We hire out aluminium slab formwork, and crews still lift every panel overhead by hand. We want a slab formwork panel placing robot: a self-propelled machine that raises one panel and holds it level while the crew sets the props.

1. Volume: ten machines a year. Our depots must be able to repair them with hand tools.
2. Panel: 1,000 x 2,000 x 150 mm, 32 kg, with a 30 mm thick frame. Cross ribs underneath are 40 mm wide, 250 mm apart. The short ends have 24 mm holes every 100 mm, 50 mm above the underside. One short end must stay free to butt against the laid row.
3. Loads: 50 kg payload, and 1,000 N in all while the panel is set, its own weight included. In stripping, the machine must keep hold of a stuck panel at a pull of 2.5 kN.
4. Panel faces from 2.8 to 4.7 m above the floor, lengthwise or crosswise, level on floors that slope by up to 3 degrees.
5. Two people load it by hand: lower edge no higher than 1.3 m, panel laid up to 15 mm off its place.
6. With the panel up, the operator must be able to correct its position in any direction.
7. It passes a 1.25 m gap with a panel aboard, travels at 0.7 m/s, and climbs and parks on ramps of 1 in 10.
8. The site crane moves it between storeys: 1,600 kg at most.
9. 80 panels in an eight-hour shift without mains. It recharges overnight from 230 V, 16 A. On-board supply is 24 V, as on our other machines.
10. It must not tip on level floor under the setting loads. If power fails or a stop is pressed, panel and lifted parts stay where they are. Stop functions to ISO 13849-1, PL d.
11. Site conditions: cement dust and dripping water.
12. The maker is a machinery builder with machining, cutting, forming, welding, painting and assembly, and regular suppliers of castings, forgings, mouldings, gears, printed parts, composites, hydraulics and electronics.

# The design

## Reaching 4.7 m from a 1.3 m loading height

A vertical mast that loads at 1.3 m needs 3.4 m of stroke from sections about 1.3 m long. With 0.4 m of overlap each gives 0.9 m, so it takes four moving stages, and it still needs a tilting head to dip a panel toward the crew.

A boom with two fixed links reaches 4.7 m with an upper link of about 2.15 m. With a low panel, that link puts the wrist 0.8 m ahead of the front axle.

I choose a folding boom whose upper link telescopes. The lower link is 1,570 mm along, the upper 1,515 mm plus two strokes of 580 mm. The low wrist then lies only 0.2 m ahead of the axle. Level panel faces run from 2.48 to 5.22 m. Dipped 35 degrees for loading, the panel's lower edge is 1.17 m up.

## Moving sideways without a turret

A turret would swing the load over the side, where the wheels stand 310 mm from the middle; ahead, the axle is at 840 mm. Instead all four wheels drive and steer through ±100 degrees, so the carrier itself moves in any direction. A swivel of ±95 degrees turns the panel, and a side tilt of ±5 degrees levels it.

## What each axis needs and has

Worst reach with a level panel is the shoulder 30 degrees forward, the upper boom at 80 degrees and fully out. The wrist is then 3.5 m ahead of the shoulder. I estimate wrist and gripper at 95 kg. The moment is (1.0 + 0.95) kN x 3.5 m, plus about 4 kN m from the booms: 11 kN m.

| Axis | Needs | Has |
|---|---|---|
| Shoulder, 80/36 cylinder | 11 kN m | 4,009 mm² x 16 MPa x 193 mm = 12.4 kN m |
| Elbow, 70/40, nearly straight | 4.9 kN m | 3,848 mm² x 16 MPa x 108 mm = 6.6 kN m |
| Elbow, upper boom near level | 7.2 kN m | 9.7 kN m on a 158 mm lever, folded to the end |
| Pitch, 40/22 | about 650 N m, 50 kg put on the panel's end | 800 N m; relief at 12 kN x 88 mm = 1,050 |
| Side tilt, 32/20, panel crosswise | 50 kg held on the panel's end: 0.49 kN x 1.0 m = 490 N m | 400 N m to move; relief at 7 kN x 132 mm = 920 to hold |
| Telescope, 40/25, drawing in | about 5.9 kN, dipped and fully out | 766 mm² x 13 MPa = 10 kN |
| Steering, each | 0.8 x 6.6 kN x 20 mm = 106 N m, front wheels carrying all | 150 N m through 300:1 |
| Wheels, together | 1.3 kN of slope on the ramp and about 0.4 kN of rolling resistance | 4 x 150 N m / 0.125 m = 4.8 kN |

Hydraulics suit these forces: one 2.2 kW pump serves seven cylinders. Holding valves keep the boom up without power, and the lift cylinder's pressures show the load's moment.

## Boom sections

The lower boom is a welded box, 180 x 200 mm. It is weakest where the lift cylinder enters its back: about 150 cm³, so 11 kN m gives some 70 MPa.

The telescope uses square tubes of 180, 150 and 120 mm with 5 mm walls. That leaves 10 mm on each side for an 8 mm acetal pad and a shim cut to the tubes as measured. Run out, the pads stand 430 mm apart at the outer joint, and the worst one carries about 4 MPa.

One 40/25 cylinder moves the middle tube. Two leaf chains over a roller pull the inner tube out and a rope draws it back, so the stroke doubles. At the relief setting the chains share 6 kN, and each breaks at 31 kN. The rope takes 5 kN and breaks at 17 kN.

In stripping, a 31 bar relief limits the inward pull to 1.2 kN at the head. With the head's own weight I estimate 2.5 kN on a stuck panel.

## Holding a panel that must butt

Suction suffers from cement dust and fades when its pump stops, and plain forks can't pull down. So jaws with coned pins enter the holes in the short ends. The near pair closes from outside. The far pair locks from inside the frame, and its pins stop 10 mm short of the panel's end.

Springs close each slide with 500 N, and 60 bar opens it. Four pins share 2.5 kN. The panel's middle lies 100 mm to one side of theirs, so the nearer two take 0.94 kN each. Funnels catch the ribs within 20 mm lengthwise. The pins are 20 mm long, so that they too clear the frame by 20 mm when opened; at 25 mm they would clear it by 15, with no margin for a panel laid 15 mm off. They bear on 7.5 mm of the frame: 0.94 kN / (20 x 7.5 mm) = 6 MPa. Side guides catch the frame within 29 mm across.

## Materials and processes for ten a year

| Pieces | Material | Process and what it asks |
|---|---|---|
| Chassis, booms, forks, wrist | S355 | laser and weld; bearing seats finished after welding |
| Telescope tubes | S355 | sawn and drilled; end plates welded on |
| Pins | 42CrMo4 | turned; a slot for the keeper |
| Steering gears, pinions | C45 | turned, hobbed, hardened |
| Gear guards | PA12 | printed, no tooling |
| Boom covers, gripper plates | aluminium 5052 | laser, bent |
| Gripper frame, manifolds | aluminium 6061 | sawn; manifolds milled and drilled |
| Hood lid, front shells | ABS | formed over a tool; walls lean for release |
| Rear shell, skirts, bands | ABS | cut flat, bent hot |
| Pads, locating blocks | acetal | cut and milled |
| Ballast, 30 plates | S235 | laser; light enough to lift by hand |

Cylinders, hub motors, slewing rings, swivel drive, rotary union, valves, battery and most controls are bought.

## Lines across moving joints

Steel pipes run up the left flank, with slack hoses at shoulder and elbow. An energy chain on the boom's back follows the telescope. Lines to the wrist hang in loops square to the pitch axis, so they bend and don't twist. A rotary union and slip ring pass oil, supply and signals through the swivel. Each wheel's cable goes down through its slewing ring.

## Assembly and service

1. Weld the frames, finish the bearing seats, paint, press in the bushes.
2. Fit ballast, gear guards, wheel units and the shoulder's cylinder, then the supply and controls.
3. Nest the telescope's stages on the bench and slide them into the outer tube.
4. Pin on the lower boom with its pipes, the elbow's cylinder and the upper boom.
5. Fit the upper boom's covers, pipes and energy chain, then wrist and gripper, then hoses and body covers; fill, bleed, zero the sensors.

Four screws free the hood lid. Boom and main-cylinder pins come out after two keeper screws, the lowest ones once the body covers are off. Holes in the tubes line up when the boom is run out, to inspect and oil the chains.

## Verdict on each need

| Need | Verdict |
|---|---|
| Ten a year | met: no moulds for volume |
| Depot repair with hand tools | met: units are screwed and pinned; tyres and bushes would need a press, so spare hub drives come with their tyres on, which makes them dearer, and each depot gets an M16 draw screw for the bushes: the largest goes in with about 0.15 x 23 MPa x 4,320 mm² = 15 kN, which takes 0.2 x 16 mm x 15 kN = 48 N m |
| Panel, free end | met: the far pins stop 10 mm inside the panel's end |
| 50 kg, 1,000 N, 2.5 kN pull | axes met by calculation with 1,000 N at the panel's middle; at its end the reliefs of pitch and side tilt hold too, as 0.31 kN is the panel's own weight at its middle: 0.69 kN x 1.0 m = 690 N m on side tilt, 690 + (650 - 490) = 850 on pitch; grip to be tested |
| 2.8 to 4.7 m, level on 3 degrees | met: 2.48 to 5.22 m; tilt 5 degrees |
| Loading edge 1.3 m | met: 1.17 m |
| Panel laid 15 mm off | met across, as the guides catch 29 mm; lengthwise met by calculation, as the opened pins clear the frame by 40 - 20 = 20 mm; to be tested |
| Correction in any direction | met: wheels steered ±100 degrees shift it along and across, the boom raises and lowers it, the swivel turns it ±95 degrees, pitch and side tilt level it |
| 1.25 m gap | met: 1.10 m, from the panel's left lip to the right skirt |
| 0.7 m/s, ramp | met: 0.8 m/s; brakes hold 9.6 kN against 1.3 kN |
| 1,600 kg | about 1,300 kg estimated; to be weighed |
| Moved by the site crane | missed: the crane eyes don't suit slanted slings |
| 80 panels | 80 min of pump at 2.2 kW is 2.9 kWh, controls 0.6, of 6.0 kWh; driving comes on top; to be tested |
| Overnight charge, 24 V | met: 250 Ah at 50 A, about 5 h |
| No tipping, 50 kg | estimated factor 1.2 at full reach; to be tested |
| No tipping, 1,000 N | met by estimate: 1.4 with the wrist kept within 3.0 m of the body's middle, and 1.2 with the push on the panel's far end; at full reach it would be 1.00 with the load on the swivel's axis, and 0.99 with the panel's middle swung ahead; to be tested |
| Panel and boom held without power | met by springs and holding valves: the springs keep the pins in, and the locating blocks hold the ribs of a dipped panel against 2 x 500 N from the slides and 0.31 kN x sin 35° = 0.18 kN of its weight |
| PL d | two-channel stops; to be validated |
| Dust and drips | open: the control box's slots and vents have no filters; it needs them, or a sealed box, with its cooling worked out; then to be tested |

The tipping shortfall at full reach is my trade for low mass. So the safety controller keeps the wrist within 3.0 m of the body's middle, by the angles of shoulder and elbow and the draw wire. Loading, at 2.8 m, lies within that.

At full reach the chassis just balances 1.95 kN x 3.37 m ahead of the front axle and up to 4 kN m from the booms, 10.6 kN m in all. At 3.0 m the load's lever is 2.16 m, which makes 4.2 kN m. Even with the booms' share unchanged, the factor is 10.6 / (4.2 + 4) = 1.3. The booms draw in too, so I estimate 1.4. With the push on the panel's far end, 0.69 kN x 1.0 m comes on top: 10.6 / (4.2 + 4 + 0.7) = 1.2, the booms' share again unchanged.

Other weak spots:
- The wrist passes its guard with only a few millimetres at the ends of pitch. The guard's bending tolerances and the head's welding tolerances have to be set against that gap.
- On a stop or power failure, open jaws spring shut with 850 to 500 N, close to the loaders' hands. A hand guard, or a throttle in the clamps' drain, must be worked out before release.
- The crane eyes carry 700 kg each, so they need near-upright slings under a spreader. They must become swivelling lifting points, rated for slanted slings with two of the four carrying the machine; their size, and the slings' way past control box and boom, have to be worked out.
- There are no fork pockets.

To the buyer: the model that follows still has the old crane eyes, and the new lifting points, the hand guard or throttle for the jaws, and the control box's protection from dust and drips hold up its release. The depots' hub drives and draw screws come with delivery.

design.py (build123d, millimetres) builds the pieces and their assembly, and ends with product, the parts list, where each made piece names the folder of its shop programs. Its other words: bodies: what moves as one, the first standing still; joins: how the copies of a body hold; joints: a tree, each at 0 in the pose drawn; stops: copies that meet at the end of a range; loops: pins that close a linkage; couples: gears, screws, belts and cables; rolls: how it runs on the floor; cables: drawn only; order: each copy with the way it comes from, and how far; show: about six seconds of the product at work; along: threaded on before the wire is fixed; carries: the load of its use; yearly: how many are made in a year; spec: the ratings, loads, sizes and flows of such a product; drives: what moves each axis; tools: tool points with their payload. Part 1 of 6:

FILE: design.py
"""Slab formwork panel placing robot: a four-wheel-steered carrier with a folding, telescoping boom and a panel gripper.

x runs to the right, y forward, z up; the hood is the rear. Each link has its own frame, z along it and y to its front.
"""
import functools
import itertools
import math
from collections import defaultdict, namedtuple
from contextlib import contextmanager

from build123d import *


def sin(degrees):
    return math.sin(math.radians(degrees))


def cos(degrees):
    return math.cos(math.radians(degrees))


def tan(degrees):
    return math.tan(math.radians(degrees))


def polar(radius, *angles):
    return [(radius * cos(a), radius * sin(a)) for a in angles]


def corners(x, y):
    return [(i * x, j * y) for j in (-1, 1) for i in (-1, 1)]


def ring_of(pcd, count, start=0):
    return polar(pcd / 2, *(start + k * 360 / count for k in range(count)))


SIDES = (1, -1)  # right, left
PITCH = {3: 0.5, 4: 0.7, 5: 0.8, 6: 1, 8: 1.25, 10: 1.5, 12: 1.75, 16: 2, 20: 2.5}  # ISO metric coarse
CLEAR = {3: 3.4, 4: 4.5, 5: 5.5, 6: 6.6, 8: 9, 10: 11, 12: 13.5, 16: 17.5}  # ISO 273 medium
CLINCH = {5: (6.4, 8.7, 2), 6: (8.7, 11, 4)}  # self-clinching nut: hole, body, height
WASHER_T = 1.6  # ISO 7089 M8, ISO 7093 M6
PLATE = 10  # steel plate of chassis, forks and ribs
EDGE_BREAK = 0.3  # on cut edges that a hand meets
HOSE, THIN_HOSE, HOSE_R, THIN_HOSE_R = 13, 8, 90, 40  # DN 8 after EN 857, which bends to 85; thermoplastic DN 4, which bends to 35

# ---- axes: angles from upright, forward positive
SHOULDER_Y, SHOULDER_Z = 710, 560
LOWER_LENGTH, ELBOW_AHEAD = 1570, 110
UPPER_LENGTH, TUBE_BEHIND = 1515, 125
PITCH_BEHIND, SWIVEL_AHEAD = 37, 40
SHOULDER_POSE, ELBOW_POSE, PITCH_POSE, SWIVEL_POSE = -26, 48, -22, -2
SHOULDER_RANGE, ELBOW_RANGE, PITCH_RANGE = (-51, 30), (15, 135), (-80, 40)
STAGE_STROKE, ROLL_RANGE, SWIVEL_RANGE, STEER_RANGE, CLAMP_STROKE = 580, 5, 95, 100, 40

SKIRT_LOW, SKIRT_TOP, BAND_LOW, HOOD_RIM, HOOD_TOP = 90, 290, 685, 885, 1090
WAIST_X, WAIST_Y, REAR_Y, FRONT_Y, SLOT_X = 354, 40, -990, 990, 175
REAR_FLARE, FRONT_FLARE, LEAN, DRAFT = 7.5, 8.5, 4, 3
LID_SIDE_SLOPE, LID_REAR_SLOPE, LID_FRONT_SLOPE, WING_TOP, WING_SLOPE = 28, 16, 45, 880, 9
CORNER_R, SHELL_T, WING_T, BAND_T, SEAM, TAB_LOW = 50, 4, 3.6, 10, 1, 250  # the front shells are drawn thinner
SCREW_ROW_Z = 310
REAR_SCREWS = [-66 - 152 * k for k in range(6)]  # along the wall from the waist
FRONT_SCREWS = sorted([295, *(160 + 164 * k for k in range(5))])
END_SCREWS = (-398, -60, 60, 398)
POST_U, POST_W, POST_T, POST_TOP = REAR_SCREWS[-1], 30, 8, 1055
POST_SCREW_Z, BAND_SCREW_Z, LID_SCREW_Z = 665, 795, 1040
LID_FRONT_SCREWS, LID_FRONT_Z, LID_SEAL_H, LID_SEAL_FREE = (-130, 130), 905, 3, 4
HOOP_AT, HOOP_SPAN, HOOP_W, HOOP_R, HOOP_SCREWS = (215, 200), 380, 40, 20, (60, 320)  # carries the top of a front shell
VENT_W, VENT_LOW, VENT_TOP = 8, 340, 635
SIDE_VENTS = [-708 - 40 * k for k in range(6)]
END_VENTS = [352 + 29 * k for k in range(3)]
END_PLATE_SCREWS = [(x, z) for x in (-25, 25) for z in (112, 250)]
DISPLAY_U, DISPLAY_Z, DISPLAY_L, DISPLAY_H, DISPLAY_T = -405, 988, 190, 150, 6
DISPLAY_SCREWS = corners(80, 60)
RECEIVER_X, RECEIVER_Z, RECEIVER_SCREWS = -215, 930, [(-20, 0), (20, 0)]
STOP_U, FRONT_STOP_U, NOSE_STOP_U, SWITCH_Z, LID_STOP, PANEL_HOLE = -360, 620, -130, 600, (130, 960), 22.5  # right flank, nose and front of the lid
RECESS_U, RECESS_L, RECESS_H, RECESS_DEEP, SWITCH_PLATE_T = -515, 180, 96, 48, 5  # isolator and inlet stay on the chassis, behind a window
SWITCH_PITCH, SWITCH_HOLE, SWITCH_SCREWS, SWITCH_FLANGE_T = 84, 46, corners(26, 26), 5

# ---- chassis
DECK_Z, FLOOR_Z, FLOOR_T = 335, 92, 8
DECK_TOP, FLOOR_TOP = DECK_Z + PLATE, FLOOR_Z + FLOOR_T
FORK_SPAN = 324  # over the cheeks of shoulder and knee
KEEL_X = FORK_SPAN / 2 - PLATE
KEEL_REAR, KEEL_FRONT, END_PLATE_TOP = REAR_Y + PLATE, 976, 285
BAY_REAR, BAY_FRONT, BAY_X = -560, 620, 335
RAIL_H, RAIL_T = 38, 8
BALLAST_L, BALLAST_H, BALLAST_T, BALLAST_STACK, BALLAST_BOLT, SIDE_BALLAST_Y, TAIL_BALLAST_Y = 380, 190, 20, 5, 130, -300, -765
BALLAST_Z, CORNER_BALLAST_X, CORNER_BOLTS = FLOOR_TOP + BALLAST_H / 2, (175, 425), (215, 325)
CRANE_EYES = [(side * x, y) for x, y in ((365, -910), (100, 940)) for side in SIDES]
WELD_COLLAR = (18.8, 1.2)  # centres a DIN 929 weld nut M16 in its hole
LAMPS, LAMP_SCREWS, LAMP_H = [(-302, -510), (302, -510), (0, -880), (0, 880)], [(0, -36), (0, 36)], 36
GUSSET_ROWS, OUTRIGGER_AWAY, STAY_L = (560, 880), 150, 60

# ---- wheel units
TRACK, AXLE_REAR, AXLE_FRONT, WHEEL_D, WHEEL_W, RIM_D = 620, -720, 840, 250, 80, 170
HUB_L, HUB_SHIM_T, HUB_SLOT, PLUG_PASS, FORK_TOP_T, FORK_Z = 100, 1, 14, 32, 13, 268
FORK_GAP = HUB_L + 2 * HUB_SHIM_T
MODULE, GEAR_TEETH, PINION_TEETH, GEAR_W, PINION_W, BACKLASH = 2, 100, 20, 20, 24, 0.12
GEAR_Z, PINION_AWAY = FORK_Z + FORK_TOP_T, MODULE * (GEAR_TEETH + PINION_TEETH) / 2
RING_INNER, RING_OUTER, RING_BORE = ring_of(90, 6, 30), ring_of(155, 6), 50
RING_SEAT_D, RING_SEAT_DEEP = 200, 1  # faced into the deck after welding
FACING_STOCK, BORING_STOCK = 2, 0.4  # left on bearing seats until they are welded in
SPIGOT_H, GEAR_BORE, RING_DOWELS, DOWEL_D, DOWEL_L, MOTOR_PILOT, SLIP = 5, 40, ring_of(155, 2, 30), 8, 20, 50, 0.03  # they fix the centre distance of the gears
STEER_SCREWS, HUB_SCREWS, STEER_SHAFT, KEY_W = ring_of(88, 4, 45), ring_of(56, 4, 45), 16, 5
DISC_R, GUARD_LOW, GUARD_WALL, GUARD_LUGS, GUARD_LUG_T = 104, 262, 3, polar(120, 70, 180, 290), 6  # gear guard
UNITS = {"rear right": (TRACK / 2, AXLE_REAR), "rear left": (-TRACK / 2, AXLE_REAR), "front right": (TRACK / 2, AXLE_FRONT), "front left": (-TRACK / 2, AXLE_FRONT)}

# ---- pins, held by axle keepers after DIN 15058
BIG_PIN, PIN, PIN_PLAY, PIN_HEAD, PIN_TAIL = 50, 30, 0.05, 14, 4
KEEPER_L, KEEPER_W, KEEPER_T, KEEPER_BITE, KEEPER_PITCH = 72, 25, 6, 5, 48
BOSS_D, BOSS_BORE, BOSS_GAP, BUSH_L = 80, 52, 3, 25
BUSH = {BIG_PIN: (55, 65, 2.5), PIN: (34, 42, 2)}  # ISO 3547 flanged bush: outside, flange, flange thickness
LUG_GAP, LUG_T, LUG_H, LUG_BASE, LUG_R, LUG_PAD_L, LUG_PAD_T = 44, 12, 65, 150, 40, 190, 20
BOLT_D, BOLT_THREAD, CLEVIS_GAP = 16, 12, 25  # ISO 7379 shoulder screw
READ_HEAD_SCREWS = [(-62, -12), (-62, 12)]

# ---- lower boom
LOWER_W, LOWER_D, LOWER_SIDE_T, LOWER_SKIN_T = 180, 200, 6, 5
LOWER_INSIDE = LOWER_W - 2 * LOWER_SIDE_T
CREASE_Z, HEAD_R, LOWER_FRONT_TOP, BACK_BEND_R = 1517, 85, 1330, 10
WINDOW_TOP, WINDOW_STEP = 710, 640
LIFT_FOOT, LIFT_EYE_Z, FOLD_FOOT_Z = (-50, 260), 480, 230
PIPE_D, PIPE_WALL, LOWER_CLAMPS, LOWER_CLAMP_Y, LOWER_CLAMP_H, PIPE_PAST = 12, 1.5, (425, 1235), 12, 72, 40
LOWER_PIPES = [(out, across) for out in (23, 57) for across in (-36, 0, 36)]  # a 22 mm spanner goes between the union nuts
LOWER_CLAMP_SCREWS = (-18, 18)
LOOM_HOLE, LOOM_HOLE_SIZE, LOOM_D = (25, 1420), (56, 110, 24), 27
LOWER_TIE, DECK_TIE, TIE_STUD = (58, 345), (-118, 70, 495), 6  # the loom is tied on each side of the shoulder

# ---- upper boom
BACK_Y, COVER_T, KNEE_CREASE, KNEE_LIP_Y, SEAM_Z, MOUTH_Z = -227, 3, 150, -143, 413, 1330
FRONT_RIB_Y, SHROUD_TOP_X, RAIL_INSET, CLAMP_RIB_Z = -25, 128, 20, 1135
OUTER, MIDDLE, INNER, TUBE_WALL, TUBE_R = 180, 150, 120, 5, 10  # EN 10219 square tube
OUTER_Z, MIDDLE_Z, INNER_Z = (KNEE_CREASE + PLATE, MOUTH_Z), (255, 1385), (300, 1410)
PAD_L, PAD_W, PAD_T, PAD_RELIEF, PAD_SCREWS = 50, 80, 8, (30, 2.5), [(-25, 0), (25, 0)]  # the relief spans a tube's weld bead and bulge
SHIM_T = 1.5  # each shim is cut from the sheet, 0.5 to 3, that leaves 0.5 at the tightest place of the tubes as measured
INSERT_D, INSERT_L = 6, 5  # M5
OUTER_PAD_Z, MIDDLE_PAD_Z, MIDDLE_TAIL_Z, INNER_TAIL_Z = 1290, 1360, 280, 335
MIDDLE_COLLAR, MIDDLE_COLLAR_Z = 170, 1372  # between the middle tube's mouth and its pad screws
FOLD_EYE_Z, EAR_X, EAR_R, EAR_BACK = 255, 110, 55, -135
SHEAVE_R, SHEAVE_W, ROPE_D, ROPE_X, ROPE_BLOCK_Z = 36, 24, 5, 50, 1290  # the rope that draws the inner tube in
LEAF_H, LEAF_W, LEAF_X, ROLLER_R, ROLLER_W, ROLLER_GAP, ROLLER_BORE, ROLLER_BUSH_L = 11, 16, 11.25, 37.5, 44, 45, 18, 20  # two leaf chains ISO 4347 LL0844 carry it
TAIL_SHEAVE, ROLLER_Z, PEEP_D = (-44.5, 202.5), 1000, 25
RAM_FLANGE_SCREWS, ROD_FOOT_SCREWS, ROD_PORTS = corners(33, 20), [(-14, 0), (14, 0)], [(-14, -46), (14, -46)]
UPPER_CLAMPS, UPPER_CLAMP_Y, UPPER_CLAMP_H, UPPER_CLAMP_SCREWS = (327, CLAMP_RIB_Z), -115, 42, (-34, 34)
UPPER_PIPES = [(24, across) for across in (-51, -17, 17, 51)]
LOOM_Y, LOOM_OFF, LOOM_TIES = -205, 19, [239 + 276 * k for k in range(4)]
SEAM_SCREWS = (-120, -60, 60, 120)
RAIL_SCREWS = [45 + 136 * k for k in range(7)]
KNEE_SCREWS, FACET_SCREWS, KNEE_RAIL_SCREWS = (195, 290, 375), (15, 90, 160), (-75, 75)
CHAIN_X, CHAIN_W, CHAIN_H, CHAIN_PITCH, CHAIN_SCREWS = -61, 122, 40, 53, (-18, 18)
CHAIN_DOWN, CHAIN_ROUND, CHAIN_UP, CHAIN_LEANING, CHAIN_END = 11, 6, 5, 8, 40  # links in each stretch; from an end pin to its screws
CHAIN_FOOT_Z = 1190
CHAIN_FOOT_SCREWS = [(CHAIN_X + x, CHAIN_FOOT_Z) for x in CHAIN_SCREWS]

# ---- head, in the frame of the tubes
HEAD_PLATE_Z, HEAD_X, HEAD_FRONT, HEAD_CHEEK_T, PITCH_FOOT = 1395, 157, 72, 8, (280, 1000)
GUARD_REAR, GUARD_ROOF_L, TONGUE_L, HOSE_BAR_DOWN, GUARD_SCREWS = (-155, 1470), 45, 265, 35, (-60, 40)
HOSE_BAR_SCREWS, TONGUE_SCREWS = (-28, 28), [(x, up) for x in (-40, 40) for up in (0, 22)]
HEAD_MANIFOLD_AT, HEAD_MODULE_AT, WIRE_AT, WIRE_SCREWS = (97, -150), (126, -15), (8, -120), [(0, -38), (0, 38)]  # under the head plate

# ---- wrist, from the pitch axis
CARDAN_W, CARDAN_D, CARDAN_LOW, CARDAN_TOP, ROLL_Z, ROLL_SPAN = 115, 70, -35, 105, 72, 95
PITCH_EYE, ROLL_RAM_X, ROLL_FOOT_Z, ROLL_EYE_Z = (175, 10), 132, -25, 107
SEAT_Z, SEAT_D, SWIVEL_BORE = 130, 300, 70
SEAT_SCREWS, SWIVEL_SCREWS = ring_of(270, 8), ring_of(170, 12, 15)
SWIVEL_D, SWIVEL_T, GRIPPER_Z = 380, 20, 200
UNION_D, UNION_SCREWS, UNION_FOOT, UNION_INLET_Z, UNION_INLETS = 68, [(-20, -16), (20, -16)], (-22, 22, 16, 66), 121, (25, 41, 57)  # the rotary union in the swivel's bore
UNION_HEAD_D, UNION_HEAD_H, UNION_FLAT, UNION_SHOULDER_SCREWS, DRIVER_SCREWS, DRIVER_T = 44, 36, 15, ring_of(56, 2), ring_of(120, 2, 90), 1

# ---- gripper, from its underside
FRAME_W, FRAME_L, FRAME_TUBE, FRAME_WALL, FRAME_R, BAY_Y, HUB_PLATE_T, TABLE_T = 600, 1780, 40, 3, 1, 400, 8, 4
TIE_PASSES, FRAME_VENT_D = (-90, 90), 4.5
TABLE_Z = HUB_PLATE_T + FRAME_TUBE
TABLE_TOP = TABLE_Z + TABLE_T
LIGHTENING_D, LIGHTENING, DIAMOND = 135, corners(190, 225), (280, 340)
SLIDE_W, SLIDE_T, SLIDE_R, SLIDE_START, GLIDE_T, LIP_TOP = 560, 8, 12, 445, 3, 100
SLIDE_Z, BUTTONS, BUTTON_D = TABLE_TOP + GLIDE_T, [(x, y) for x in (-250, 250) for y in (530, 840)], 16
JAW_W, JAW_T, JAW_X, JAW_LOW, JAW_TOP, JAW_SCREW_Z, LOCK_X, LOCK_D, LOCK_L = 125, 10, 218, 75, 185, 88, 200, 20, 20
CLAMP_LUG_Y, CLAMP_LUG_W, CLAMP_ROD_Z, CLAMP_RAM_Y, CLAMP_RAM_SCREWS, SLIDE_WINDOW = 630, 60, 29, 795, corners(19, 38), 110
CLAMP_BORE, CLAMP_ROD, CLAMP_ROD_OUT, CLAMP_GLAND, CLAMP_PISTON, CLAMP_SPRING_L, CLAMP_CAP = 25, 18, 50, 12, 10, 90, 10  # the spring's length with the jaw open
INNER_LUG_Y = 640  # the far slide locks from inside the panel's frame, so that this end butts against the row that is laid
SLIDE_HOLES = [(x, 975) for x in (10, 50, 190)]
PANEL_W, PANEL_L, PANEL_H, PANEL_X, PANEL_Z, PANEL_HOLE_Z, RIB_PITCH, RIB_W, PANEL_WALL = 1000, 2000, 150, -100, 70, 50, 250, 40, 30
LOCATORS, LOCATOR_SCREWS, MOUNT_T, MOUNT_FITTED, SLEEVE_D = corners(250, RIB_PITCH), [(0, -58), (0, 58)], 8, 7, 12  # the panel's middle lies 160 inside their edge
GUIDE_ROWS, GUIDE_T, GUIDE_CATCH, SEAT_PLAY = (335, -415), 8, 29, 1
CLAMP_RESERVE = 3  # slots and cylinder go on so far past the panel and past the open end

# ---- supply and controls
BATTERY_AT, PACK_AT, CHARGER_AT, BASE_MANIFOLD_AT, FRONT_DRIVER_AT = (0, -790), (0, -385), (190, -130), (-170, -130), (0, -573)
PILLARS, PILLAR_D, PILLAR_H, RUBBER_H = [(x, y) for x in (-235, 235) for y in (-880, -245)], 25, 350, 20
BOX_W, BOX_L, BOX_H, BOX_T, BOX_Y, BOX_PLATE_T = 560, 700, 170, 2, -562, 8
BOX_Z = DECK_TOP + PILLAR_H + RUBBER_H
BOX_LID_SCREWS, BOX_SLOTS = (-250, 250), [(-170, 60), (170, 60), (-140, 305), (140, 305)]
BOARD_L, BOARD_W, BOARD_T, BOARD_SCREWS, BOARD_LIFT, BOARD_AT = 100, 90, 1.6, corners(45, 40), 6, (-180, 185)
BOARD_TERMINALS = {"supply": (-28, -38), "bus": (28, -38), "sensors": (0, -38), **{f"valve {k + 1}": (20 * k - 30, 38) for k in range(4)}}
IN_LID, UNDER_BOX = BOX_Z + 140, BOX_Z - 75  # cables cross at these heights
VALVE_PITCH, MANIFOLD_W, MANIFOLD_H, PORT_LEVELS = 40, 65, 90, {"A": 50, "P": 34, "T": 74, "B": 18}
FEED_X, FEED_Y, FEED_R = 10, 110, 30  # the ports on the power pack, and the bend of the pipes from there to the manifold
EARTH_AT, GROMMET_HOLE = (322, -455), 22
BOX_VENTS, WALL_VENTS = [40 * k for k in range(-6, 7)], [120 + 28 * k for k in range(6)]
WALL_Y, WALL_SCREWS, WALL_WINDOW = 34, (-290, -180, 180, 290), (95, 290, 365, 560, 20)

Unit = namedtuple("Unit", "l w h screw plugs look grams sold_as")  # a bought box on a foot flange, with a row of plugs on top
BOXES = {
    "Battery": Unit(430, 240, 280, 8, 4, "#2b2f36 plastic", 55000, "LiFePO4 battery 24 V 250 Ah in its tray, with terminal fuse, 250 A management on CAN, protection and thermistors"),
    "Charger": Unit(200, 120, 90, 6, 3, "aluminium", 4500, "battery charger 230 V to 24 V 50 A, fused, with thermal cut-out, and an interlock contact that is open while it has mains"),
    "Traction driver": Unit(200, 120, 55, 6, 5, "aluminium", 2200, "dual motor driver 24 V 2 x 100 A with brake outputs, CAN"),
    "Pump driver": Unit(150, 120, 55, 6, 5, "aluminium", 1600, "motor driver 24 V 200 A, CAN"),
    "Steering driver": Unit(150, 70, 45, 5, 4, "aluminium", 700, "dual servo driver 24 V 2 x 25 A with brake outputs, CAN"),
    "Safety controller": Unit(170, 90, 45, 5, 13, "#e8b800 plastic", 900, "safety controller PL d 24 V 10 W with watchdog, two-channel inclinometer, CANopen Safety and 2 A outputs"),
    "Computer": Unit(150, 90, 55, 5, 3, "#30343a paint", 1100, "real-time motion computer 24 V 25 W with CAN and mobile router"),
    "Converter": Unit(110, 70, 40, 5, 3, "aluminium", 500, "DC/DC converter 24 V to regulated 24 V 20 A, fused"),
    "Contactor": Unit(66, 50, 60, 5, 3, "black plastic", 450, "DC contactor 24 V 250 A with mirror contact"),
    "Main fuse": Unit(80, 30, 35, 5, 2, "black plastic", 150, "fuse holder with MEGA fuse 250 A 32 V"),
    "Fuse block": Unit(170, 40, 35, 5, 7, "black plastic", 300, "fuse block 32 V with negative bus, two feeds and four fuses: 25 A, 2 x 40 A, 15 A"),
    "Head module": Unit(160, 30, 24, 4, 9, "#e8b800 plastic", 400, "potted safety I/O module IP67 24 V with M12 sockets: CANopen Safety in and two out, six 4 to 20 mA inputs, four monitored 2 A valve outputs"),
    "Gripper module": Unit(130, 30, 24, 4, 7, "#e8b800 plastic", 320, "potted safety I/O module IP67 24 V with M12 sockets: CANopen Safety in and out, two 0 to 10 V and two 24 V inputs, two monitored 2 A outputs"),
    "Clamp valve": Unit(120, 44, 45, 6, 5, "zinc steel", 1300, "hydraulic clamping valve block 250 bar, IP67: reducing and relieving valve set to 60 bar, for each outlet a seat valve 24 V 0.8 A that vents it when off, and a check valve in the drain"),
    "Inclinometer": Unit(50, 30, 22, 4, 1, "#e0731e plastic", 90, "two-axis inclinometer 24 V, CAN"),
    "Distance sensor": Unit(40, 20, 24, 4, 1, "#24468c plastic", 50, "laser distance sensor 24 V, 0 to 10 V"),
    "Clamp switch": Unit(26, 12, 16, 4, 1, "#e0731e plastic", 25, "magnetic cylinder switch 24 V"),
}
FOOT_T, PLUG_H = 4, 10
IN_BOX = [("Traction driver", -100, -235), ("Pump driver", 120, -235), ("Steering driver", -170, -70), ("Steering driver", 170, -70), ("Safety controller", 0, 185),
          ("Computer", 180, 185), ("Converter", 0, -70), ("Contactor", -40, 17), ("Contactor", 40, 17), ("Fuse block", 0, 91), ("Main fuse", 0, 300)]  # on the mounting plate
ON_TABLE = [("Inclinometer", 0, 170), ("Distance sensor", -230, 125), ("Distance sensor", 230, 125), ("Gripper module", 0, -165)]
CLAMP_VALVE_AT = (195, -125)


def feet(name):
    """The screw holes of a bought box: four if it is large, else two."""
    unit = BOXES[name]
    out = unit.w / 2 + 1.4 * unit.screw
    return corners(unit.l / 2 - 2 * unit.screw, out) if unit.l >= 200 else [(-unit.l / 2 + 1.5 * unit.screw, -out), (unit.l / 2 - 1.5 * unit.screw, out)]


def moved(points, x, y):
    return [(x + u, y + v) for u, v in points]


# ---- frames of the links, as the robot stands
WORLD = Location()
LOWER = Pos(0, SHOULDER_Y, SHOULDER_Z) * Rot(-SHOULDER_POSE, 0, 0)
UPPER = LOWER * Pos(0, ELBOW_AHEAD, LOWER_LENGTH) * Rot(-ELBOW_POSE, 0, 0)
TUBES = UPPER * Pos(0, -TUBE_BEHIND, 0)
CARDAN = TUBES * Pos(0, -PITCH_BEHIND, UPPER_LENGTH) * Rot(-PITCH_POSE, 0, 0)
WRIST = CARDAN * Pos(0, SWIVEL_AHEAD, 0)
GRIPPER = WRIST * Pos(0, 0, GRIPPER_Z) * Rot(0, 0, SWIVEL_POSE)
BOX = Pos(0, BOX_Y, BOX_Z)


def spot(frame, x, y, z):
    return (frame * Pos(x, y, z)).position


def way(frame, x, y, z):
    return (spot(frame, x, y, z) - frame.position).normalized()


def travel(limits, pose):
    return [limit - pose for limit in limits]


# ---- hydraulic cylinders: the stroke follows from the joint's range
Ram = namedtuple("Ram", "bore rod tube barrel_end foot_eye rod_eye valve_z place length shut open")  # an eye: (hole, outside, width)


def ram(bore, rod, tube, barrel_end, foot_eye, rod_eye, valve_z, foot, eye, pivot, axis, turns):
    lengths = [(pivot + (eye - pivot).rotate(Axis((0, 0, 0), axis), turn) - foot).length for turn in turns]
    place = Plane(foot, x_dir=-axis, z_dir=eye - foot).location
    return Ram(bore, rod, tube, barrel_end, foot_eye, rod_eye, valve_z, place, (eye - foot).length, min(lengths), max(lengths))


ACROSS = Vector(-1, 0, 0)  # a positive turn about it leans a link forward
FOLD_FOOT_Y, FOLD_EYE_Y = LOWER_D / 2 + LUG_PAD_T + LUG_H, OUTER / 2 - TUBE_BEHIND + LUG_PAD_T + LUG_H
LIFT_EYE_Y = LOWER_D / 2 - LOWER_SKIN_T - LUG_PAD_T - LUG_H
HEAD_SPAN, LUG_SPAN = INNER + 2 * HEAD_CHEEK_T, LUG_GAP + 2 * LUG_T
EYE, SMALL_EYE = (PIN, 64, LUG_GAP - 1), (BOLT_D, 32, CLEVIS_GAP - 1)
RAMS = {
    "Lift": ram(80, 36, 92, 675, EYE, EYE, -320, Vector(0, *LIFT_FOOT), spot(LOWER, 0, LIFT_EYE_Y, LIFT_EYE_Z), LOWER.position, ACROSS, travel(SHOULDER_RANGE, SHOULDER_POSE)),
    "Fold": ram(70, 40, 82, 770, EYE, EYE, 130, spot(LOWER, 0, FOLD_FOOT_Y, FOLD_FOOT_Z), spot(UPPER, 0, FOLD_EYE_Y, FOLD_EYE_Z), UPPER.position, ACROSS, travel(ELBOW_RANGE, ELBOW_POSE)),
    "Pitch": ram(40, 22, 50, 411, (PIN, 50, INNER - 1), SMALL_EYE, 100, spot(TUBES, 0, *PITCH_FOOT), spot(CARDAN, 0, *PITCH_EYE), CARDAN.position, ACROSS, travel(PITCH_RANGE, PITCH_POSE)),
    "Roll": ram(32, 20, 42, 92, SMALL_EYE, SMALL_EYE, 58, spot(CARDAN, ROLL_RAM_X, 0, ROLL_FOOT_Z), spot(CARDAN, ROLL_RAM_X, 0, ROLL_EYE_Z), spot(CARDAN, 0, 0, ROLL_Z), Vector(0, 1, 0), (-ROLL_RANGE, ROLL_RANGE)),
}


# ================================================================ features shared by the pieces
def outline(*turns, mode=Mode.ADD):
    """An outline drawn counter-clockwise like a belt: (x, y) is a corner, (x, y, r) a circle that it wraps."""
    turns = [(Vector(t[0], t[1]), t[2] if len(t) > 2 else 0) for t in turns]
    pairs = list(zip(turns, turns[1:] + turns[:1]))
    heads = [math.degrees(math.atan2((b - a).Y, (b - a).X) + math.asin((p - q) / (b - a).length)) for (a, p), (b, q) in pairs]
    edges = []
    for ((a, p), (b, q)), head, after in zip(pairs, heads, heads[1:] + heads[:1]):
        rim = lambda centre, r, angle: centre + Vector(sin(angle), -cos(angle)) * r
        edges.append(Edge.make_line(rim(a, p, head), rim(b, q, head)))
        if q:
            edges.append(Edge.make_three_point_arc(*(rim(b, q, head + (after - head) % 360 * f) for f in (0, 0.5, 1))))
    add(Face(Wire(edges)), mode=mode)


def symmetric(*half):
    """The corners of an outline from those of its right half, given bottom to top."""
    return [*half, *((-t[0], *t[1:]) for t in reversed(half) if t[0])]


def holes(d, points):
    with Locations(*points):
        Circle(d / 2, mode=Mode.SUBTRACT)


def window(x0, x1, y0, y1, r):
    with Locations(((x0 + x1) / 2, (y0 + y1) / 2)):
        RectangleRounded(abs(x1 - x0), abs(y1 - y0), r, mode=Mode.SUBTRACT)


def slot(a, b, w):
    with Locations(((a[0] + b[0]) / 2, (a[1] + b[1]) / 2)):
        SlotCenterToCenter(math.dist(a, b), w, rotation=math.degrees(math.atan2(b[1] - a[1], b[0] - a[0])), mode=Mode.SUBTRACT)


def strip(points, t, r):
    """The edge view of bent sheet: one face runs through the points, the sheet lies to their left, bends have inside radius r."""
    points = [Vector(*p) for p in points]
    ways = [(b - a).normalized() for a, b in zip(points, points[1:])]
    lefts = [Vector(-w.Y, w.X) for w in ways]
    mitres = [lefts[0], *((a + b) / (1 + a.dot(b)) for a, b in zip(lefts, lefts[1:])), lefts[-1]]
    back = [p + m * t for p, m in zip(points, mitres)]
    face = Face(Wire.make_polygon(points + back[::-1]))
    for k in range(1, len(points) - 1):
        outer, inner = (points[k], back[k]) if ways[k - 1].cross(ways[k]).Z > 0 else (back[k], points[k])
        for corner, radius in ((outer, r + t), (inner, r)):
            face = face.fillet_2d(radius, [face.vertices().sort_by_distance(corner)[0]])
    add(face)


def bend(plane, a, b, t, r, angle):
    """A bend on the edge a-b of a sheet that lies on the plane, left of that edge; up if the angle is positive. Gives the flange's plane: origin at b, x toward a, y outward."""
    start, end = plane.from_local_coords((*b, 0)), plane.from_local_coords((*a, 0))
    flat = Plane(start, x_dir=end - start, z_dir=plane.z_dir)
    axis = Axis(start + flat.z_dir * (r + t if angle > 0 else -r), flat.x_dir * (1 if angle > 0 else -1))
    section = Face(Wire.make_polygon([start, end, end + flat.z_dir * t, start + flat.z_dir * t]))
    add(Solid.revolve(section, abs(angle), axis))
    spin = Axis((0, 0, 0), axis.direction)
    return Plane(axis.position + (start - axis.position).rotate(spin, abs(angle)), x_dir=flat.x_dir, z_dir=flat.z_dir.rotate(spin, abs(angle)))


def cut_edges(sheet, t, where=lambda at: True):
    """The edges on both sides of a sheet's cut faces, which are its thickness wide."""
    across = lambda edge: abs(edge.length - t) < 0.01
    cut = [face for face in sheet.faces().filter_by(GeomType.PLANE) if any(map(across, face.edges())) and 2 * face.area < t * face.outer_wire().length and where(face.center())]
    return [edge for face in cut for edge in face.edges() if not across(edge)]


def turned(profile, at=(0, 0, 0), along=(0, 0, 1), mode=Mode.ADD):
    """The closed profile (radius, length) revolved about the line through at."""
    plane = Plane(at, z_dir=along)
    face = Face(Wire.make_polygon([plane.from_local_coords((r, 0, z)) for r, z in profile]))
    add(Solid.revolve(face, 360, Axis(plane.origin, plane.z_dir)), mode=mode)


def rod(at, along, d, length, mode=Mode.ADD):
    add(Solid.make_cylinder(d / 2, length, Plane(at, z_dir=along)), mode=mode)


def drilled(at, along, d, depth):
    rod(at, along, d, depth, Mode.SUBTRACT)


def tapped(at, along, d, depth):
    """A blind thread, drilled three pitches deeper."""
    core, floor = (d - PITCH[d]) / 2, depth + 3 * PITCH[d]
    turned([(0, 0), (d / 2, 0), (d / 2, depth), (core, depth), (core, floor), (0, floor + core / tan(59))], at, along, Mode.SUBTRACT)


def countersunk(at, along, d, depth, below=0):
    """The seat of an ISO 10642 screw whose head lies so far below the face."""
    top, hole = 1.12 * d + below, CLEAR[d] / 2
    turned([(0, 0), (top, 0), (hole, top - hole), (hole, depth), (0, depth)], at, along, Mode.SUBTRACT)


def room(x0, x1, y0, y1, z0, z1):
    return Solid.make_box(x1 - x0, y1 - y0, z1 - z0, Plane((x0, y0, z0)))


def block(x0, x1, y0, y1, z0, z1, r=0, mode=Mode.ADD):
    solid = room(x0, x1, y0, y1, z0, z1)
    add(solid.fillet(r, solid.edges().filter_by(Axis.Z)) if r else solid, mode=mode)


def hexagon(af, z0, z1, mode=Mode.ADD):
    add(Solid.extrude(Face(Wire.make_polygon([(x, y, z0) for x, y in ring_of(af / cos(30), 6)])), (0, 0, z1 - z0)), mode=mode)


def sleeve(d, bore, length, edge=0.5):
    """The profile of a round piece with chamfered ends; bore 0 if it is solid."""
    outside = [(d / 2 - edge, 0), (d / 2, edge), (d / 2, length - edge), (d / 2 - edge, length)]
    return outside + ([(bore / 2 + edge, length), (bore / 2, length - edge), (bore / 2, edge), (bore / 2 + edge, 0)] if bore else [(0, length), (0, 0)])


def keeper_offset(d):
    return d / 2 - KEEPER_BITE + KEEPER_W / 2


def pin_eye(d, at=(0, 0), toward=-90):
    """A pin's hole, with the two M8 threads for its keeper on the side given."""
    holes(d, [at])
    offset = keeper_offset(d)
    holes(8, [(at[0] + offset * cos(toward) + s * KEEPER_PITCH / 2 * sin(toward), at[1] + offset * sin(toward) - s * KEEPER_PITCH / 2 * cos(toward)) for s in SIDES])


def teeth(count):
    """The outline of a spur gear of 20 degrees, with a tooth on +x."""
    pitch = MODULE * count / 2
    base, tip, root = pitch * cos(20), pitch + MODULE, pitch - 1.25 * MODULE
    unroll = lambda r: math.degrees(math.tan(a := math.acos(base / r)) - a)
    half = lambda r: math.degrees((math.pi * MODULE / 2 - BACKLASH) / 2 / pitch) + unroll(pitch) - unroll(max(r, base))
    low, edges = max(base, root), []
    for k in range(count):
        at = lambda r, side, turn=k * 360 / count: polar(r, turn + side * half(r))[0]
        for side in SIDES:
            edges.append(Edge.make_three_point_arc(at(low, side), at((2 * low + tip) / 3, side), at(tip, side)))
            if low > root:
                edges.append(Edge.make_line(at(root, side), at(low, side)))
        edges += [Edge.make_line(at(tip, -1), at(tip, 1)), Edge.make_line(at(root, 1), at(root, -1, (k + 1) * 360 / count))]
    add(Face(Wire(edges)))


# ================================================================ covers
def wall(x, y, z, heading, lean):
    """A wall through the point that faces the heading and leans in: x runs along it, y up it, z out of it."""
    return Plane((x, y, z), x_dir=(-sin(heading), cos(heading), 0), z_dir=(cos(heading) * cos(lean), sin(heading) * cos(lean), sin(lean)))


def on(plane, u, z, side=1, out=0):
    """The place on a right-hand wall at u along it and height z, or its twin on the left."""
    p, x, n = plane.from_local_coords((u, (z - plane.origin.Z) / plane.y_dir.Z, out)), plane.x_dir, plane.z_dir
    return Plane((side * p.X, p.Y, p.Z), x_dir=(x.X, side * x.Y, 0), z_dir=(side * n.X, n.Y, n.Z))


def both(plane):
    return [on(plane, 0, plane.origin.Z, side) for side in SIDES]


def level(z, up=1):
    return Plane((0, 0, z), z_dir=(0, 0, up))


def pierce(place, d, points=((0, 0),)):
    for x, y in points:
        drilled(place.from_local_coords((x, y, 2 * BAND_T)), -place.z_dir, d, 4 * BAND_T)


def hull(walls, out=0):
    """The body inside the walls, grown by out, with every edge rounded."""
    with BuildPart() as part:
        Box(5000, 5000, 5000)
        for plane in walls:
            split(bisect_by=plane.offset(-CORNER_R), keep=Keep.BOTTOM)
        offset(amount=CORNER_R + out, kind=Kind.ARC)
    return part.part


def side_view(x0, *points):
    return Solid.extrude(Face(Wire.make_polygon([(x0, y, z) for y, z in points])), (2000, 0, 0))


def skin(walls, out, t, within):
    """Sheet of thickness t, bent to that part of a hull."""
    for face in hull(walls, out).faces():
        for patch in ShapeList(face.intersect(within) or []).faces():
            add(Solid.thicken(patch, -t))


RIM_IN = (HOOD_RIM - SKIRT_TOP) * tan(LEAN)
REAR_SIDE, REAR_END = wall(WAIST_X, WAIST_Y, SKIRT_TOP, REAR_FLARE, LEAN), wall(0, REAR_Y, SKIRT_TOP, -90, LEAN)
REAR_SKIRT_SIDE, REAR_SKIRT_END = wall(WAIST_X, WAIST_Y, SKIRT_TOP, REAR_FLARE, 0), wall(0, REAR_Y, SKIRT_TOP, -90, 0)
FRONT_SIDE, FRONT_END = wall(WAIST_X, WAIST_Y, SKIRT_TOP, -FRONT_FLARE, LEAN), wall(SLOT_X, FRONT_Y, SKIRT_TOP, 90 - DRAFT, LEAN)
FRONT_UPRIGHT = [wall(WAIST_X, WAIST_Y, SKIRT_TOP, -FRONT_FLARE, 0), wall(SLOT_X, FRONT_Y, SKIRT_TOP, 90 - DRAFT, 0)]
LID_SIDE = wall(WAIST_X - RIM_IN * cos(REAR_FLARE), WAIST_Y - RIM_IN * sin(REAR_FLARE), HOOD_RIM, REAR_FLARE, LID_SIDE_SLOPE)
LID_FRONT = wall(0, WAIST_Y - SEAM, HOOD_RIM, 90, LID_FRONT_SLOPE)
FAR = [wall(0, 400, 0, 90, 0), level(1300), level(-200, -1)]
HOOD = [*both(REAR_SIDE), REAR_END, *FAR]
LID = [*both(LID_SIDE), wall(0, REAR_Y + RIM_IN, HOOD_RIM, -90, LID_REAR_SLOPE), LID_FRONT, level(HOOD_TOP), level(HOOD_RIM - 150, -1)]
WING_ROOF = Plane((330, WAIST_Y, WING_TOP), z_dir=(tan(DRAFT), tan(WING_SLOPE), 1))
WING = [FRONT_SIDE, FRONT_END, *FRONT_UPRIGHT, WING_ROOF, wall(WAIST_X, -60, 0, -84, 0), Plane((420, 0, 50), z_dir=(tan(LEAN), 0, -1)), wall(0, 0, 0, 180, 0)]
DISPLAY, RECEIVER = on(LID_SIDE, DISPLAY_U, DISPLAY_Z, -1), on(LID_FRONT, -RECEIVER_X, RECEIVER_Z)
WING_PLACE = {1: Plane.YZ, -1: Plane((0, 0, 0), x_dir=(0, -1, 0), z_dir=(-1, 0, 0))}  # the front shells lie as on their forming tools
ON_SHELL = [on(REAR_SIDE, u, z, side) for side in SIDES for u, z in [*((u, SCREW_ROW_Z) for u in REAR_SCREWS[2:]), (POST_U, POST_SCREW_Z)]] + [on(REAR_END, x, SCREW_ROW_Z) for x in END_SCREWS]
ON_BAND = [on(REAR_SIDE, u, z, side, BAND_T) for side in SIDES for u, z in [*((u, SCREW_ROW_Z) for u in REAR_SCREWS[:2]), (POST_U, BAND_SCREW_Z)]]
STOP_PLACES = {"rear": on(REAR_SIDE, STOP_U, SWITCH_Z), "lid": on(LID_FRONT, *LID_STOP), "right": on(FRONT_SIDE, FRONT_STOP_U, SWITCH_Z), "left": on(FRONT_END, NOSE_STOP_U, SWITCH_Z, -1)}
ON_LID_FRONT = [on(LID_FRONT, u, LID_FRONT_Z) for u in LID_FRONT_SCREWS]
SWITCH_PLATE = on(REAR_SKIRT_SIDE, RECESS_U, SWITCH_Z, out=-RECESS_DEEP - (SWITCH_Z - SKIRT_TOP) * tan(LEAN))
HOOP_HEADING, HOOP_SLOPE = math.degrees(math.atan2(WING_ROOF.z_dir.Y, WING_ROOF.z_dir.X)), math.degrees(math.acos(WING_ROOF.z_dir.Z))  # a hoop runs straight down the shell's top
HOOP_TOP = WING_ROOF.offset(-WING_T).intersect(Axis((*HOOP_AT, 0), (0, 0, 1))).Z


def on_hoop(along, side=1):
    """The place on a front shell's top over its hoop, so far from the hoop's rear leg."""
    n = WING_ROOF.z_dir
    p = Vector(*moved(polar(along, HOOP_HEADING), *HOOP_AT)[0], HOOP_TOP - along * tan(HOOP_SLOPE)) + n * WING_T
    return Plane((side * p.X, p.Y, p.Z), z_dir=(side * n.X, n.Y, n.Z))


@functools.cache
def make_hood_lid():
    with BuildPart() as part:
        add(hull(LID))
        add(hull(LID, -SHELL_T), mode=Mode.SUBTRACT)
        split(bisect_by=level(HOOD_RIM))
        for side in SIDES:
            pierce(on(LID_SIDE, POST_U, LID_SCREW_Z, side), CLEAR[8])
        pierce(DISPLAY, CLEAR[4], DISPLAY_SCREWS)
        pierce(RECEIVER, CLEAR[5], RECEIVER_SCREWS)
        for place in (DISPLAY, RECEIVER):
            pierce(place, 14)
        for place in ON_LID_FRONT:
            pierce(place, CLEAR[6])
        pierce(STOP_PLACES["lid"], PANEL_HOLE)
    return part.part


@functools.cache
def make_rear_shell():
    with BuildPart() as part:
        skin(HOOD, 0, SHELL_T, room(-900, 900, -1100, WAIST_Y - SEAM, SKIRT_TOP + 2, HOOD_RIM - LID_SEAL_H))
        tabs = [(on(REAR_SKIRT_SIDE, -490, SKIRT_TOP, side), 920) for side in SIDES] + [(on(REAR_SKIRT_END, x, SKIRT_TOP), 230) for x in (-300, 300)]
        for place, length in tabs:  # the skirts are bonded to these
            with BuildSketch(Plane(place.origin, x_dir=place.z_dir, z_dir=-place.x_dir)):
                strip([(0, TAB_LOW - SKIRT_TOP), (0, 0), (-10 * tan(LEAN), 10)], SHELL_T, 30)
            extrude(amount=length / 2, both=True)
        for side in SIDES:
            for plane, row, hand in ((REAR_SIDE, SIDE_VENTS, -1), (REAR_END, END_VENTS, 1)):
                for u in row:  # the vents lean with the corner beside them
                    with BuildSketch(on(plane, u, VENT_LOW, side)):
                        SlotCenterPoint((-side * hand * (VENT_TOP - VENT_LOW) / 2 * tan(LEAN), (VENT_TOP - VENT_LOW) / 2), (0, 0), VENT_W)
                    extrude(amount=-2 * SHELL_T, mode=Mode.SUBTRACT)
        for place in ON_SHELL + ON_BAND:
            pierce(place, CLEAR[8])
        pierce(STOP_PLACES["rear"], PANEL_HOLE)
        with BuildSketch(on(REAR_SIDE, RECESS_U, SWITCH_Z)):
            RectangleRounded(RECESS_L, RECESS_H, 12)
        extrude(amount=-2 * SHELL_T, mode=Mode.SUBTRACT)
    return part.part


@functools.cache
def make_rear_band():
    front, low, top = WAIST_Y - 2 * SEAM, SKIRT_TOP + 2, HOOD_RIM
    with BuildPart() as part:
        skin(HOOD, BAND_T, BAND_T, side_view(-1000, (front, low), (front, 634), (-38, top), (-1100, top), (-1100, BAND_LOW), (-263, BAND_LOW), (-73, 489), (-241, low)))
        for place in ON_BAND:
            pierce(place, CLEAR[8])
    return part.part


def rear_skirt():
    skin([*both(REAR_SKIRT_SIDE), REAR_SKIRT_END, *FAR], BAND_T, BAND_T, room(SEAM / 2, 900, -1100, WAIST_Y - 2 * SEAM, SKIRT_LOW, SKIRT_TOP))


@functools.cache
def make_rear_skirt_right():
    with BuildPart() as part:
        rear_skirt()
        for x, z in END_PLATE_SCREWS[2:]:
            pierce(on(REAR_SKIRT_END, x, z), CLEAR[8])
    return part.part


@functools.cache
def make_rear_skirt_left():
    with BuildPart() as part:
        rear_skirt()
        mirror(about=Plane.YZ, mode=Mode.REPLACE)
    return part.part


def front_shell(stop):
    shell = (hull(WING) - hull(WING, -WING_T)) & room(SLOT_X, 900, WAIST_Y + SEAM, 1100, SKIRT_LOW, 1000)
    add(Plane.YZ.to_local_coords(shell))
    screwed = [on(FRONT_SIDE, u, SCREW_ROW_Z) for u in FRONT_SCREWS] + [on_hoop(along) for along in HOOP_SCREWS]
    for place, d in [*((place, CLEAR[8]) for place in screwed), (stop, PANEL_HOLE)]:
        pierce(Plane(Plane.YZ.location.inverse() * place.location), d)


@functools.cache
def make_front_shell_right():
    with BuildPart() as part:
        front_shell(STOP_PLACES["right"])
    return part.part


@functools.cache
def make_front_shell_left():
    with BuildPart() as part:
        front_shell(on(FRONT_END, NOSE_STOP_U, SWITCH_Z))
        mirror(about=Plane.YZ, mode=Mode.REPLACE)
    return part.part


@functools.cache
def make_front_band_right():
    rear, low = WAIST_Y + 2 * SEAM, SKIRT_TOP + 3
    with BuildPart() as part:
        skin(WING, BAND_T, BAND_T, side_view(335, (rear, 345), (98, low), (318, low), (183, 482), (553, 882), (336, 882), (rear, 634)))
        pierce(on(FRONT_SIDE, FRONT_SCREWS[0], SCREW_ROW_Z), CLEAR[8])
    return part.part


@functools.cache
def make_front_band_left():
    with BuildPart() as part:
        mirror(make_front_band_right(), about=Plane.YZ)
    return part.part


@functools.cache
def make_front_skirt_right():
    walls = [*FRONT_UPRIGHT, wall(0, 0, 0, 180, 0), wall(0, -200, 0, -90, 0), *FAR[1:]]
    with BuildPart() as part:
        skin(walls, BAND_T, BAND_T, side_view(SLOT_X + SEAM, (294, SKIRT_LOW), (1100, SKIRT_LOW), (1100, SKIRT_TOP), (100, SKIRT_TOP)))
    return part.part


@functools.cache
def make_front_skirt_left():
    with BuildPart() as part:
        mirror(make_front_skirt_right(), about=Plane.YZ)
    return part.part


@functools.cache
def make_nose_panel():
    with BuildPart() as part:
        with BuildSketch():
            outline(*symmetric((SLOT_X - 2, SKIRT_LOW), (SLOT_X - 22, 480, 20)))
            holes(CLEAR[8], END_PLATE_SCREWS)
        extrude(amount=BAND_T)
    return part.part


@functools.cache
def make_hood_wall():  # shuts the hood toward the boom
    low, inside, r, lip = DECK_TOP + COVER_T + 4, WAIST_X - 2 * SHELL_T, 4, LID_FRONT_SCREWS[1] + 30
    top = LID_FRONT.offset(-SHELL_T).intersect(Axis((0, WALL_Y, 0), (0, 0, 1))).Z - (r + COVER_T) * tan(LID_FRONT_SLOPE / 2)
    with BuildPart() as part:
        with BuildSketch():
            outline(*symmetric((0, 660), (70, 660), (70, low), (inside - 5, low), (inside - RIM_IN, top)))
            for side in SIDES:  # hoses and cables pass here
                window(side * WALL_WINDOW[0], side * WALL_WINDOW[1], *WALL_WINDOW[2:])
                for x in WALL_VENTS:  # warm air leaves here
                    slot((side * x, top - 130), (side * x, top - 25), VENT_W)
        extrude(amount=COVER_T)
        for a, b in ((-inside + 5, -70), (70, inside - 5)):
            with BuildSketch(bend(Plane.XY, (a, low), (b, low), COVER_T, r, 90)):
                Rectangle(b - a, 30, align=Align.MIN)
                holes(CLEAR[6], [(b - x, 18) for x in WALL_SCREWS if a < x < b])
            extrude(amount=COVER_T)
        with BuildSketch(flange := bend(Plane.XY, (lip, top), (-lip, top), COVER_T, r, LID_FRONT_SLOPE)):  # the lid's front lies on this flange
            Rectangle(2 * lip, 36, align=Align.MIN)
            holes(CLINCH[6][0], [(lip + u, (LID_FRONT_Z - SHELL_T * sin(LID_FRONT_SLOPE) - flange.origin.Y) / cos(LID_FRONT_SLOPE)) for u in LID_FRONT_SCREWS])
        extrude(amount=COVER_T)
    return part.part


@functools.cache
def make_hood_post():
    inner = lambda z: -SHELL_T / cos(LEAN) - (z - SKIRT_TOP) * tan(LEAN)
    lid = lambda z: -RIM_IN - SHELL_T / cos(LID_SIDE_SLOPE) - (z - HOOD_RIM) * tan(LID_SIDE_SLOPE)
    knee = HOOD_RIM + (lid(HOOD_RIM) - inner(HOOD_RIM)) / (tan(LID_SIDE_SLOPE) - tan(LEAN))
    with BuildPart() as part:
        with BuildSketch():
            strip([(inner(DECK_TOP) - 55, DECK_TOP), (inner(DECK_TOP), DECK_TOP), (inner(knee), knee), (lid(POST_TOP), POST_TOP)], POST_T, 16)
        extrude(amount=POST_W / 2, both=True)
        for z, out, lean in ((POST_SCREW_Z, inner, LEAN), (BAND_SCREW_Z, inner, LEAN), (LID_SCREW_Z, lid, LID_SIDE_SLOPE)):
            z -= SHELL_T * sin(lean)
            drilled((out(z), z, 0), (-cos(lean), -sin(lean), 0), 8, POST_T)
    return part.part


HOOP_LEGS = [(0, HOOP_TOP), (HOOP_SPAN, HOOP_TOP - HOOP_SPAN * tan(HOOP_SLOPE))]  # the outer corners


@functools.cache
def make_front_hoop():
    with BuildPart() as part:
        with BuildSketch():
            strip([(HOOP_SPAN, DECK_TOP), *HOOP_LEGS[::-1], (0, DECK_TOP)], POST_T, HOOP_R)
        extrude(amount=HOOP_W / 2, both=True)
        for along in HOOP_SCREWS:
            drilled((along, HOOP_TOP - along * tan(HOOP_SLOPE), 0), (-sin(HOOP_SLOPE), -cos(HOOP_SLOPE), 0), 8, POST_T)
    return part.part

@functools.cache
def make_switch_plate():
    foot, shoulder = DECK_TOP - SWITCH_Z, RECESS_H / 2 + 25
    with BuildPart() as part:
        with BuildSketch():
            outline(*symmetric((55, foot), (RECESS_L / 2 + 25, -shoulder), (RECESS_L / 2 + 15, shoulder - 10, 10)))
            for side in SIDES:
                holes(SWITCH_HOLE, [(side * SWITCH_PITCH / 2, 0)])
                holes(5, moved(SWITCH_SCREWS, side * SWITCH_PITCH / 2, 0))
        extrude(amount=-SWITCH_PLATE_T)
    return part.part


def cover_rail(screws):
    """A bar under the deck's edge that takes a row of cover screws."""
    middle = (screws[0] + screws[-1]) / 2
    with BuildPart() as part:
        with BuildSketch():
            Rectangle(abs(screws[-1] - screws[0]) + 40, RAIL_H)
            holes(8, sorted({(side * (u - middle), RAIL_DROP) for u in screws for side in SIDES}))  # for either hand
        extrude(amount=RAIL_T)
    return part.part


RAIL_MIDDLE_Z = DECK_Z + SHELL_T * sin(LEAN) - RAIL_H / 2 * cos(LEAN)
RAIL_DROP = (SCREW_ROW_Z - RAIL_MIDDLE_Z) / cos(LEAN)


@functools.cache
def make_rear_rail():
    return cover_rail(REAR_SCREWS)


@functools.cache
def make_front_rail():
    return cover_rail(FRONT_SCREWS)


@functools.cache
def make_end_rail():
    return cover_rail(END_SCREWS)


# ================================================================ chassis
def pinion_heading(x, y):
    """The front steering motors stand outward, clear of the shoulder pin's way."""
    return 90 if y == AXLE_REAR else 90 - math.copysign(60, x)


def pinion_at(x, y):
    return moved(polar(PINION_AWAY, pinion_heading(x, y)), x, y)[0]


def guard_place(x, y):
    return Pos(x, y, 0) * Rot(0, 0, pinion_heading(x, y))


def manifold_screws(valves):
    half = (valves + 1) * VALVE_PITCH / 2 - 10
    return [(-half, -22), (half, 22)]


PACK_SCREWS = corners(38, 95)
LAMP_HOLES = [*LAMPS[:2], (0, -950), (60, 880)]


def deck_blank():
    edge = WAIST_X - SHELL_T - 4.5
    with BuildPart() as part:
        with BuildSketch():
            outline(*symmetric((428, REAR_Y + 9), (edge + (WAIST_Y + 935) * tan(REAR_FLARE), -935), (edge, WAIST_Y), (edge + (915 - WAIST_Y) * tan(FRONT_FLARE), 915), (430, 964), (KEEL_X + PLATE, KEEL_FRONT)))
            window(-58, 58, -85, 210, 20)  # the lift cylinder passes
            window(-110, 110, 300, 520, 40)
            for x, y in UNITS.values():
                holes(RING_BORE, [(x, y)])
                holes(CLEAR[10], moved(RING_OUTER, x, y))
                holes(DOWEL_D + SLIP, moved(RING_DOWELS, x, y))
                holes(MOTOR_PILOT + SLIP, [pinion_at(x, y)])
                holes(6, moved(STEER_SCREWS, *pinion_at(x, y)))
                holes(5, [tuple(spot(guard_place(x, y), *lug, 0))[:2] for lug in GUARD_LUGS])
            holes(8, moved(feet("Battery"), *BATTERY_AT) + moved(PACK_SCREWS, *PACK_AT) + moved(manifold_screws(4), *BASE_MANIFOLD_AT))
            holes(WELD_COLLAR[0], CRANE_EYES)
            holes(6, moved(feet("Charger"), *CHARGER_AT) + moved(feet("Traction driver"), *FRONT_DRIVER_AT) + [(x, WALL_Y - 25) for x in WALL_SCREWS] + [EARTH_AT])
            holes(GROMMET_HOLE, LAMP_HOLES)
        extrude(amount=PLATE)
    return part.part


@functools.cache
def make_deck():
    with BuildPart() as part:
        add(deck_blank())
        with BuildSketch():
            with Locations(*UNITS.values()):
                Circle(RING_SEAT_D / 2)
        extrude(amount=RING_SEAT_DEEP, mode=Mode.SUBTRACT)
    return part.part


@functools.cache
def make_floor():
    tongue, wide = KEEL_X + PLATE + 8, BAY_X + 3
    with BuildPart() as part:
        with BuildSketch():
            outline(*symmetric((tongue, KEEL_REAR), (tongue, BAY_REAR - 8), (wide, BAY_REAR - 8), (wide, BAY_FRONT + 8), (tongue, BAY_FRONT + 8), (tongue, KEEL_FRONT)))
            holes(52, LAMPS)
            holes(5, [p for lamp in LAMPS for p in moved(LAMP_SCREWS, *lamp)])
            window(-110, 110, 150, 540, 40)
            window(-110, 110, -500, -210, 40)
            front, rear = (TAIL_BALLAST_Y + side * (BALLAST_L / 2 + 6) for side in SIDES)  # the tail ballast is lifted in here
            outline(*symmetric((0, -825), (48, -825), (48, rear), (KEEL_X + 1, rear), (KEEL_X + 1, front)), mode=Mode.SUBTRACT)
        extrude(amount=FLOOR_T)
    return part.part


@functools.cache
def make_keel():
    with BuildPart() as part:
        with BuildSketch():
            outline((KEEL_REAR, FLOOR_TOP), (KEEL_FRONT, FLOOR_TOP), (KEEL_FRONT, DECK_Z), (KEEL_REAR + 20, DECK_Z), (KEEL_REAR + 20, END_PLATE_TOP), (KEEL_REAR, END_PLATE_TOP))
            window(LIFT_FOOT[0] - 80, LIFT_FOOT[0] + 50, LIFT_FOOT[1] - 50, LIFT_FOOT[1] + 50, 25)  # for the lift cylinder's pin
            for d, row in ((10, SIDE_BALLAST_Y), (CLEAR[10], TAIL_BALLAST_Y)):
                holes(d, [(row + s * BALLAST_BOLT, BALLAST_Z) for s in SIDES])
        extrude(amount=PLATE)
    return part.part


@functools.cache
def make_bulkhead():
    with BuildPart() as part:
        with BuildSketch():
            outline(*symmetric((KEEL_X, FLOOR_TOP), (KEEL_X, DECK_Z)))
            holes(40, [(-115, 290), (115, 290)])
        extrude(amount=PLATE)
    return part.part


@functools.cache
def make_outrigger():
    with BuildPart() as part:
        with BuildSketch():
            outline((KEEL_X + PLATE, FLOOR_TOP), (BAY_X - 5, FLOOR_TOP), (385, 290), (385, DECK_Z), (KEEL_X + PLATE, DECK_Z))
            holes(10, [(x, BALLAST_Z) for x in CORNER_BOLTS])
        extrude(amount=PLATE)
    return part.part


@functools.cache
def make_lift_stay():  # backs the bulkhead behind each lug of the lift cylinder
    with BuildPart() as part:
        with BuildSketch():
            outline((-STAY_L, FLOOR_TOP), (0, FLOOR_TOP), (0, DECK_Z), (-STAY_L, DECK_Z))
        extrude(amount=PLATE)
    return part.part


@functools.cache
def make_end_plate():
    with BuildPart() as part:
        with BuildSketch():
            outline(*symmetric((SLOT_X - 3, FLOOR_Z), (SLOT_X - 3, END_PLATE_TOP)))
            holes(8, END_PLATE_SCREWS)
        extrude(amount=PLATE)
    return part.part


@functools.cache
def make_shoulder_cheek():
    foot = DECK_TOP - SHOULDER_Z
    with BuildPart() as part:
        with BuildSketch():
            outline((-190, foot), (200, foot), (200, foot + 90), (0, 0, 78), (-190, foot + 90))
            pin_eye(BIG_PIN)
            holes(CLEAR[5], READ_HEAD_SCREWS)
        extrude(amount=PLATE)
    return part.part


@functools.cache
def make_gusset():
    with BuildPart() as part:
        with BuildSketch():
            outline((0, 0), (70, 0), (70, 12), (12, 90), (0, 90))
        extrude(amount=PLATE)
    return part.part


@functools.cache
def make_ballast_plate():
    with BuildPart() as part:
        with BuildSketch():
            RectangleRounded(BALLAST_L, BALLAST_H, 10)
            holes(CLEAR[10], [(s * BALLAST_BOLT, 0) for s in SIDES])
            slot((-45, 45), (45, 45), 36)  # hand hold
        extrude(amount=BALLAST_T)
    return part.part


@functools.cache
def make_corner_ballast():
    inner, outer = CORNER_BALLAST_X
    with BuildPart() as part:
        with BuildSketch():
            with Locations(((inner + outer) / 2, 0)):
                RectangleRounded(outer - inner, BALLAST_H, 10)
            holes(CLEAR[10], [(x, 0) for x in CORNER_BOLTS])
        extrude(amount=BALLAST_T / 2, both=True)
    return part.part


@functools.cache
def make_pillar():
    with BuildPart() as part:
        Cylinder(PILLAR_D / 2, PILLAR_H, align=(Align.CENTER, Align.CENTER, Align.MIN))
        tapped((0, 0, PILLAR_H), (0, 0, -1), 8, 14)
    return part.part


@functools.cache
def make_loom_post():
    top = DECK_TIE[2] - DECK_TOP
    with BuildPart() as part:
        with BuildSketch():
            outline((-20, 0), (20, 0), (0, top, 15))
            holes(5, [(0, top)])
        extrude(amount=PLATE)
    return part.part


@functools.cache
def make_lug():
    with BuildPart() as part:
        with BuildSketch():
            outline((-LUG_BASE / 2, -LUG_H), (LUG_BASE / 2, -LUG_H), (LUG_BASE / 2, 12 - LUG_H), (0, 0, LUG_R), (-LUG_BASE / 2, 12 - LUG_H))
            pin_eye(PIN)
        extrude(amount=LUG_T)
    return part.part
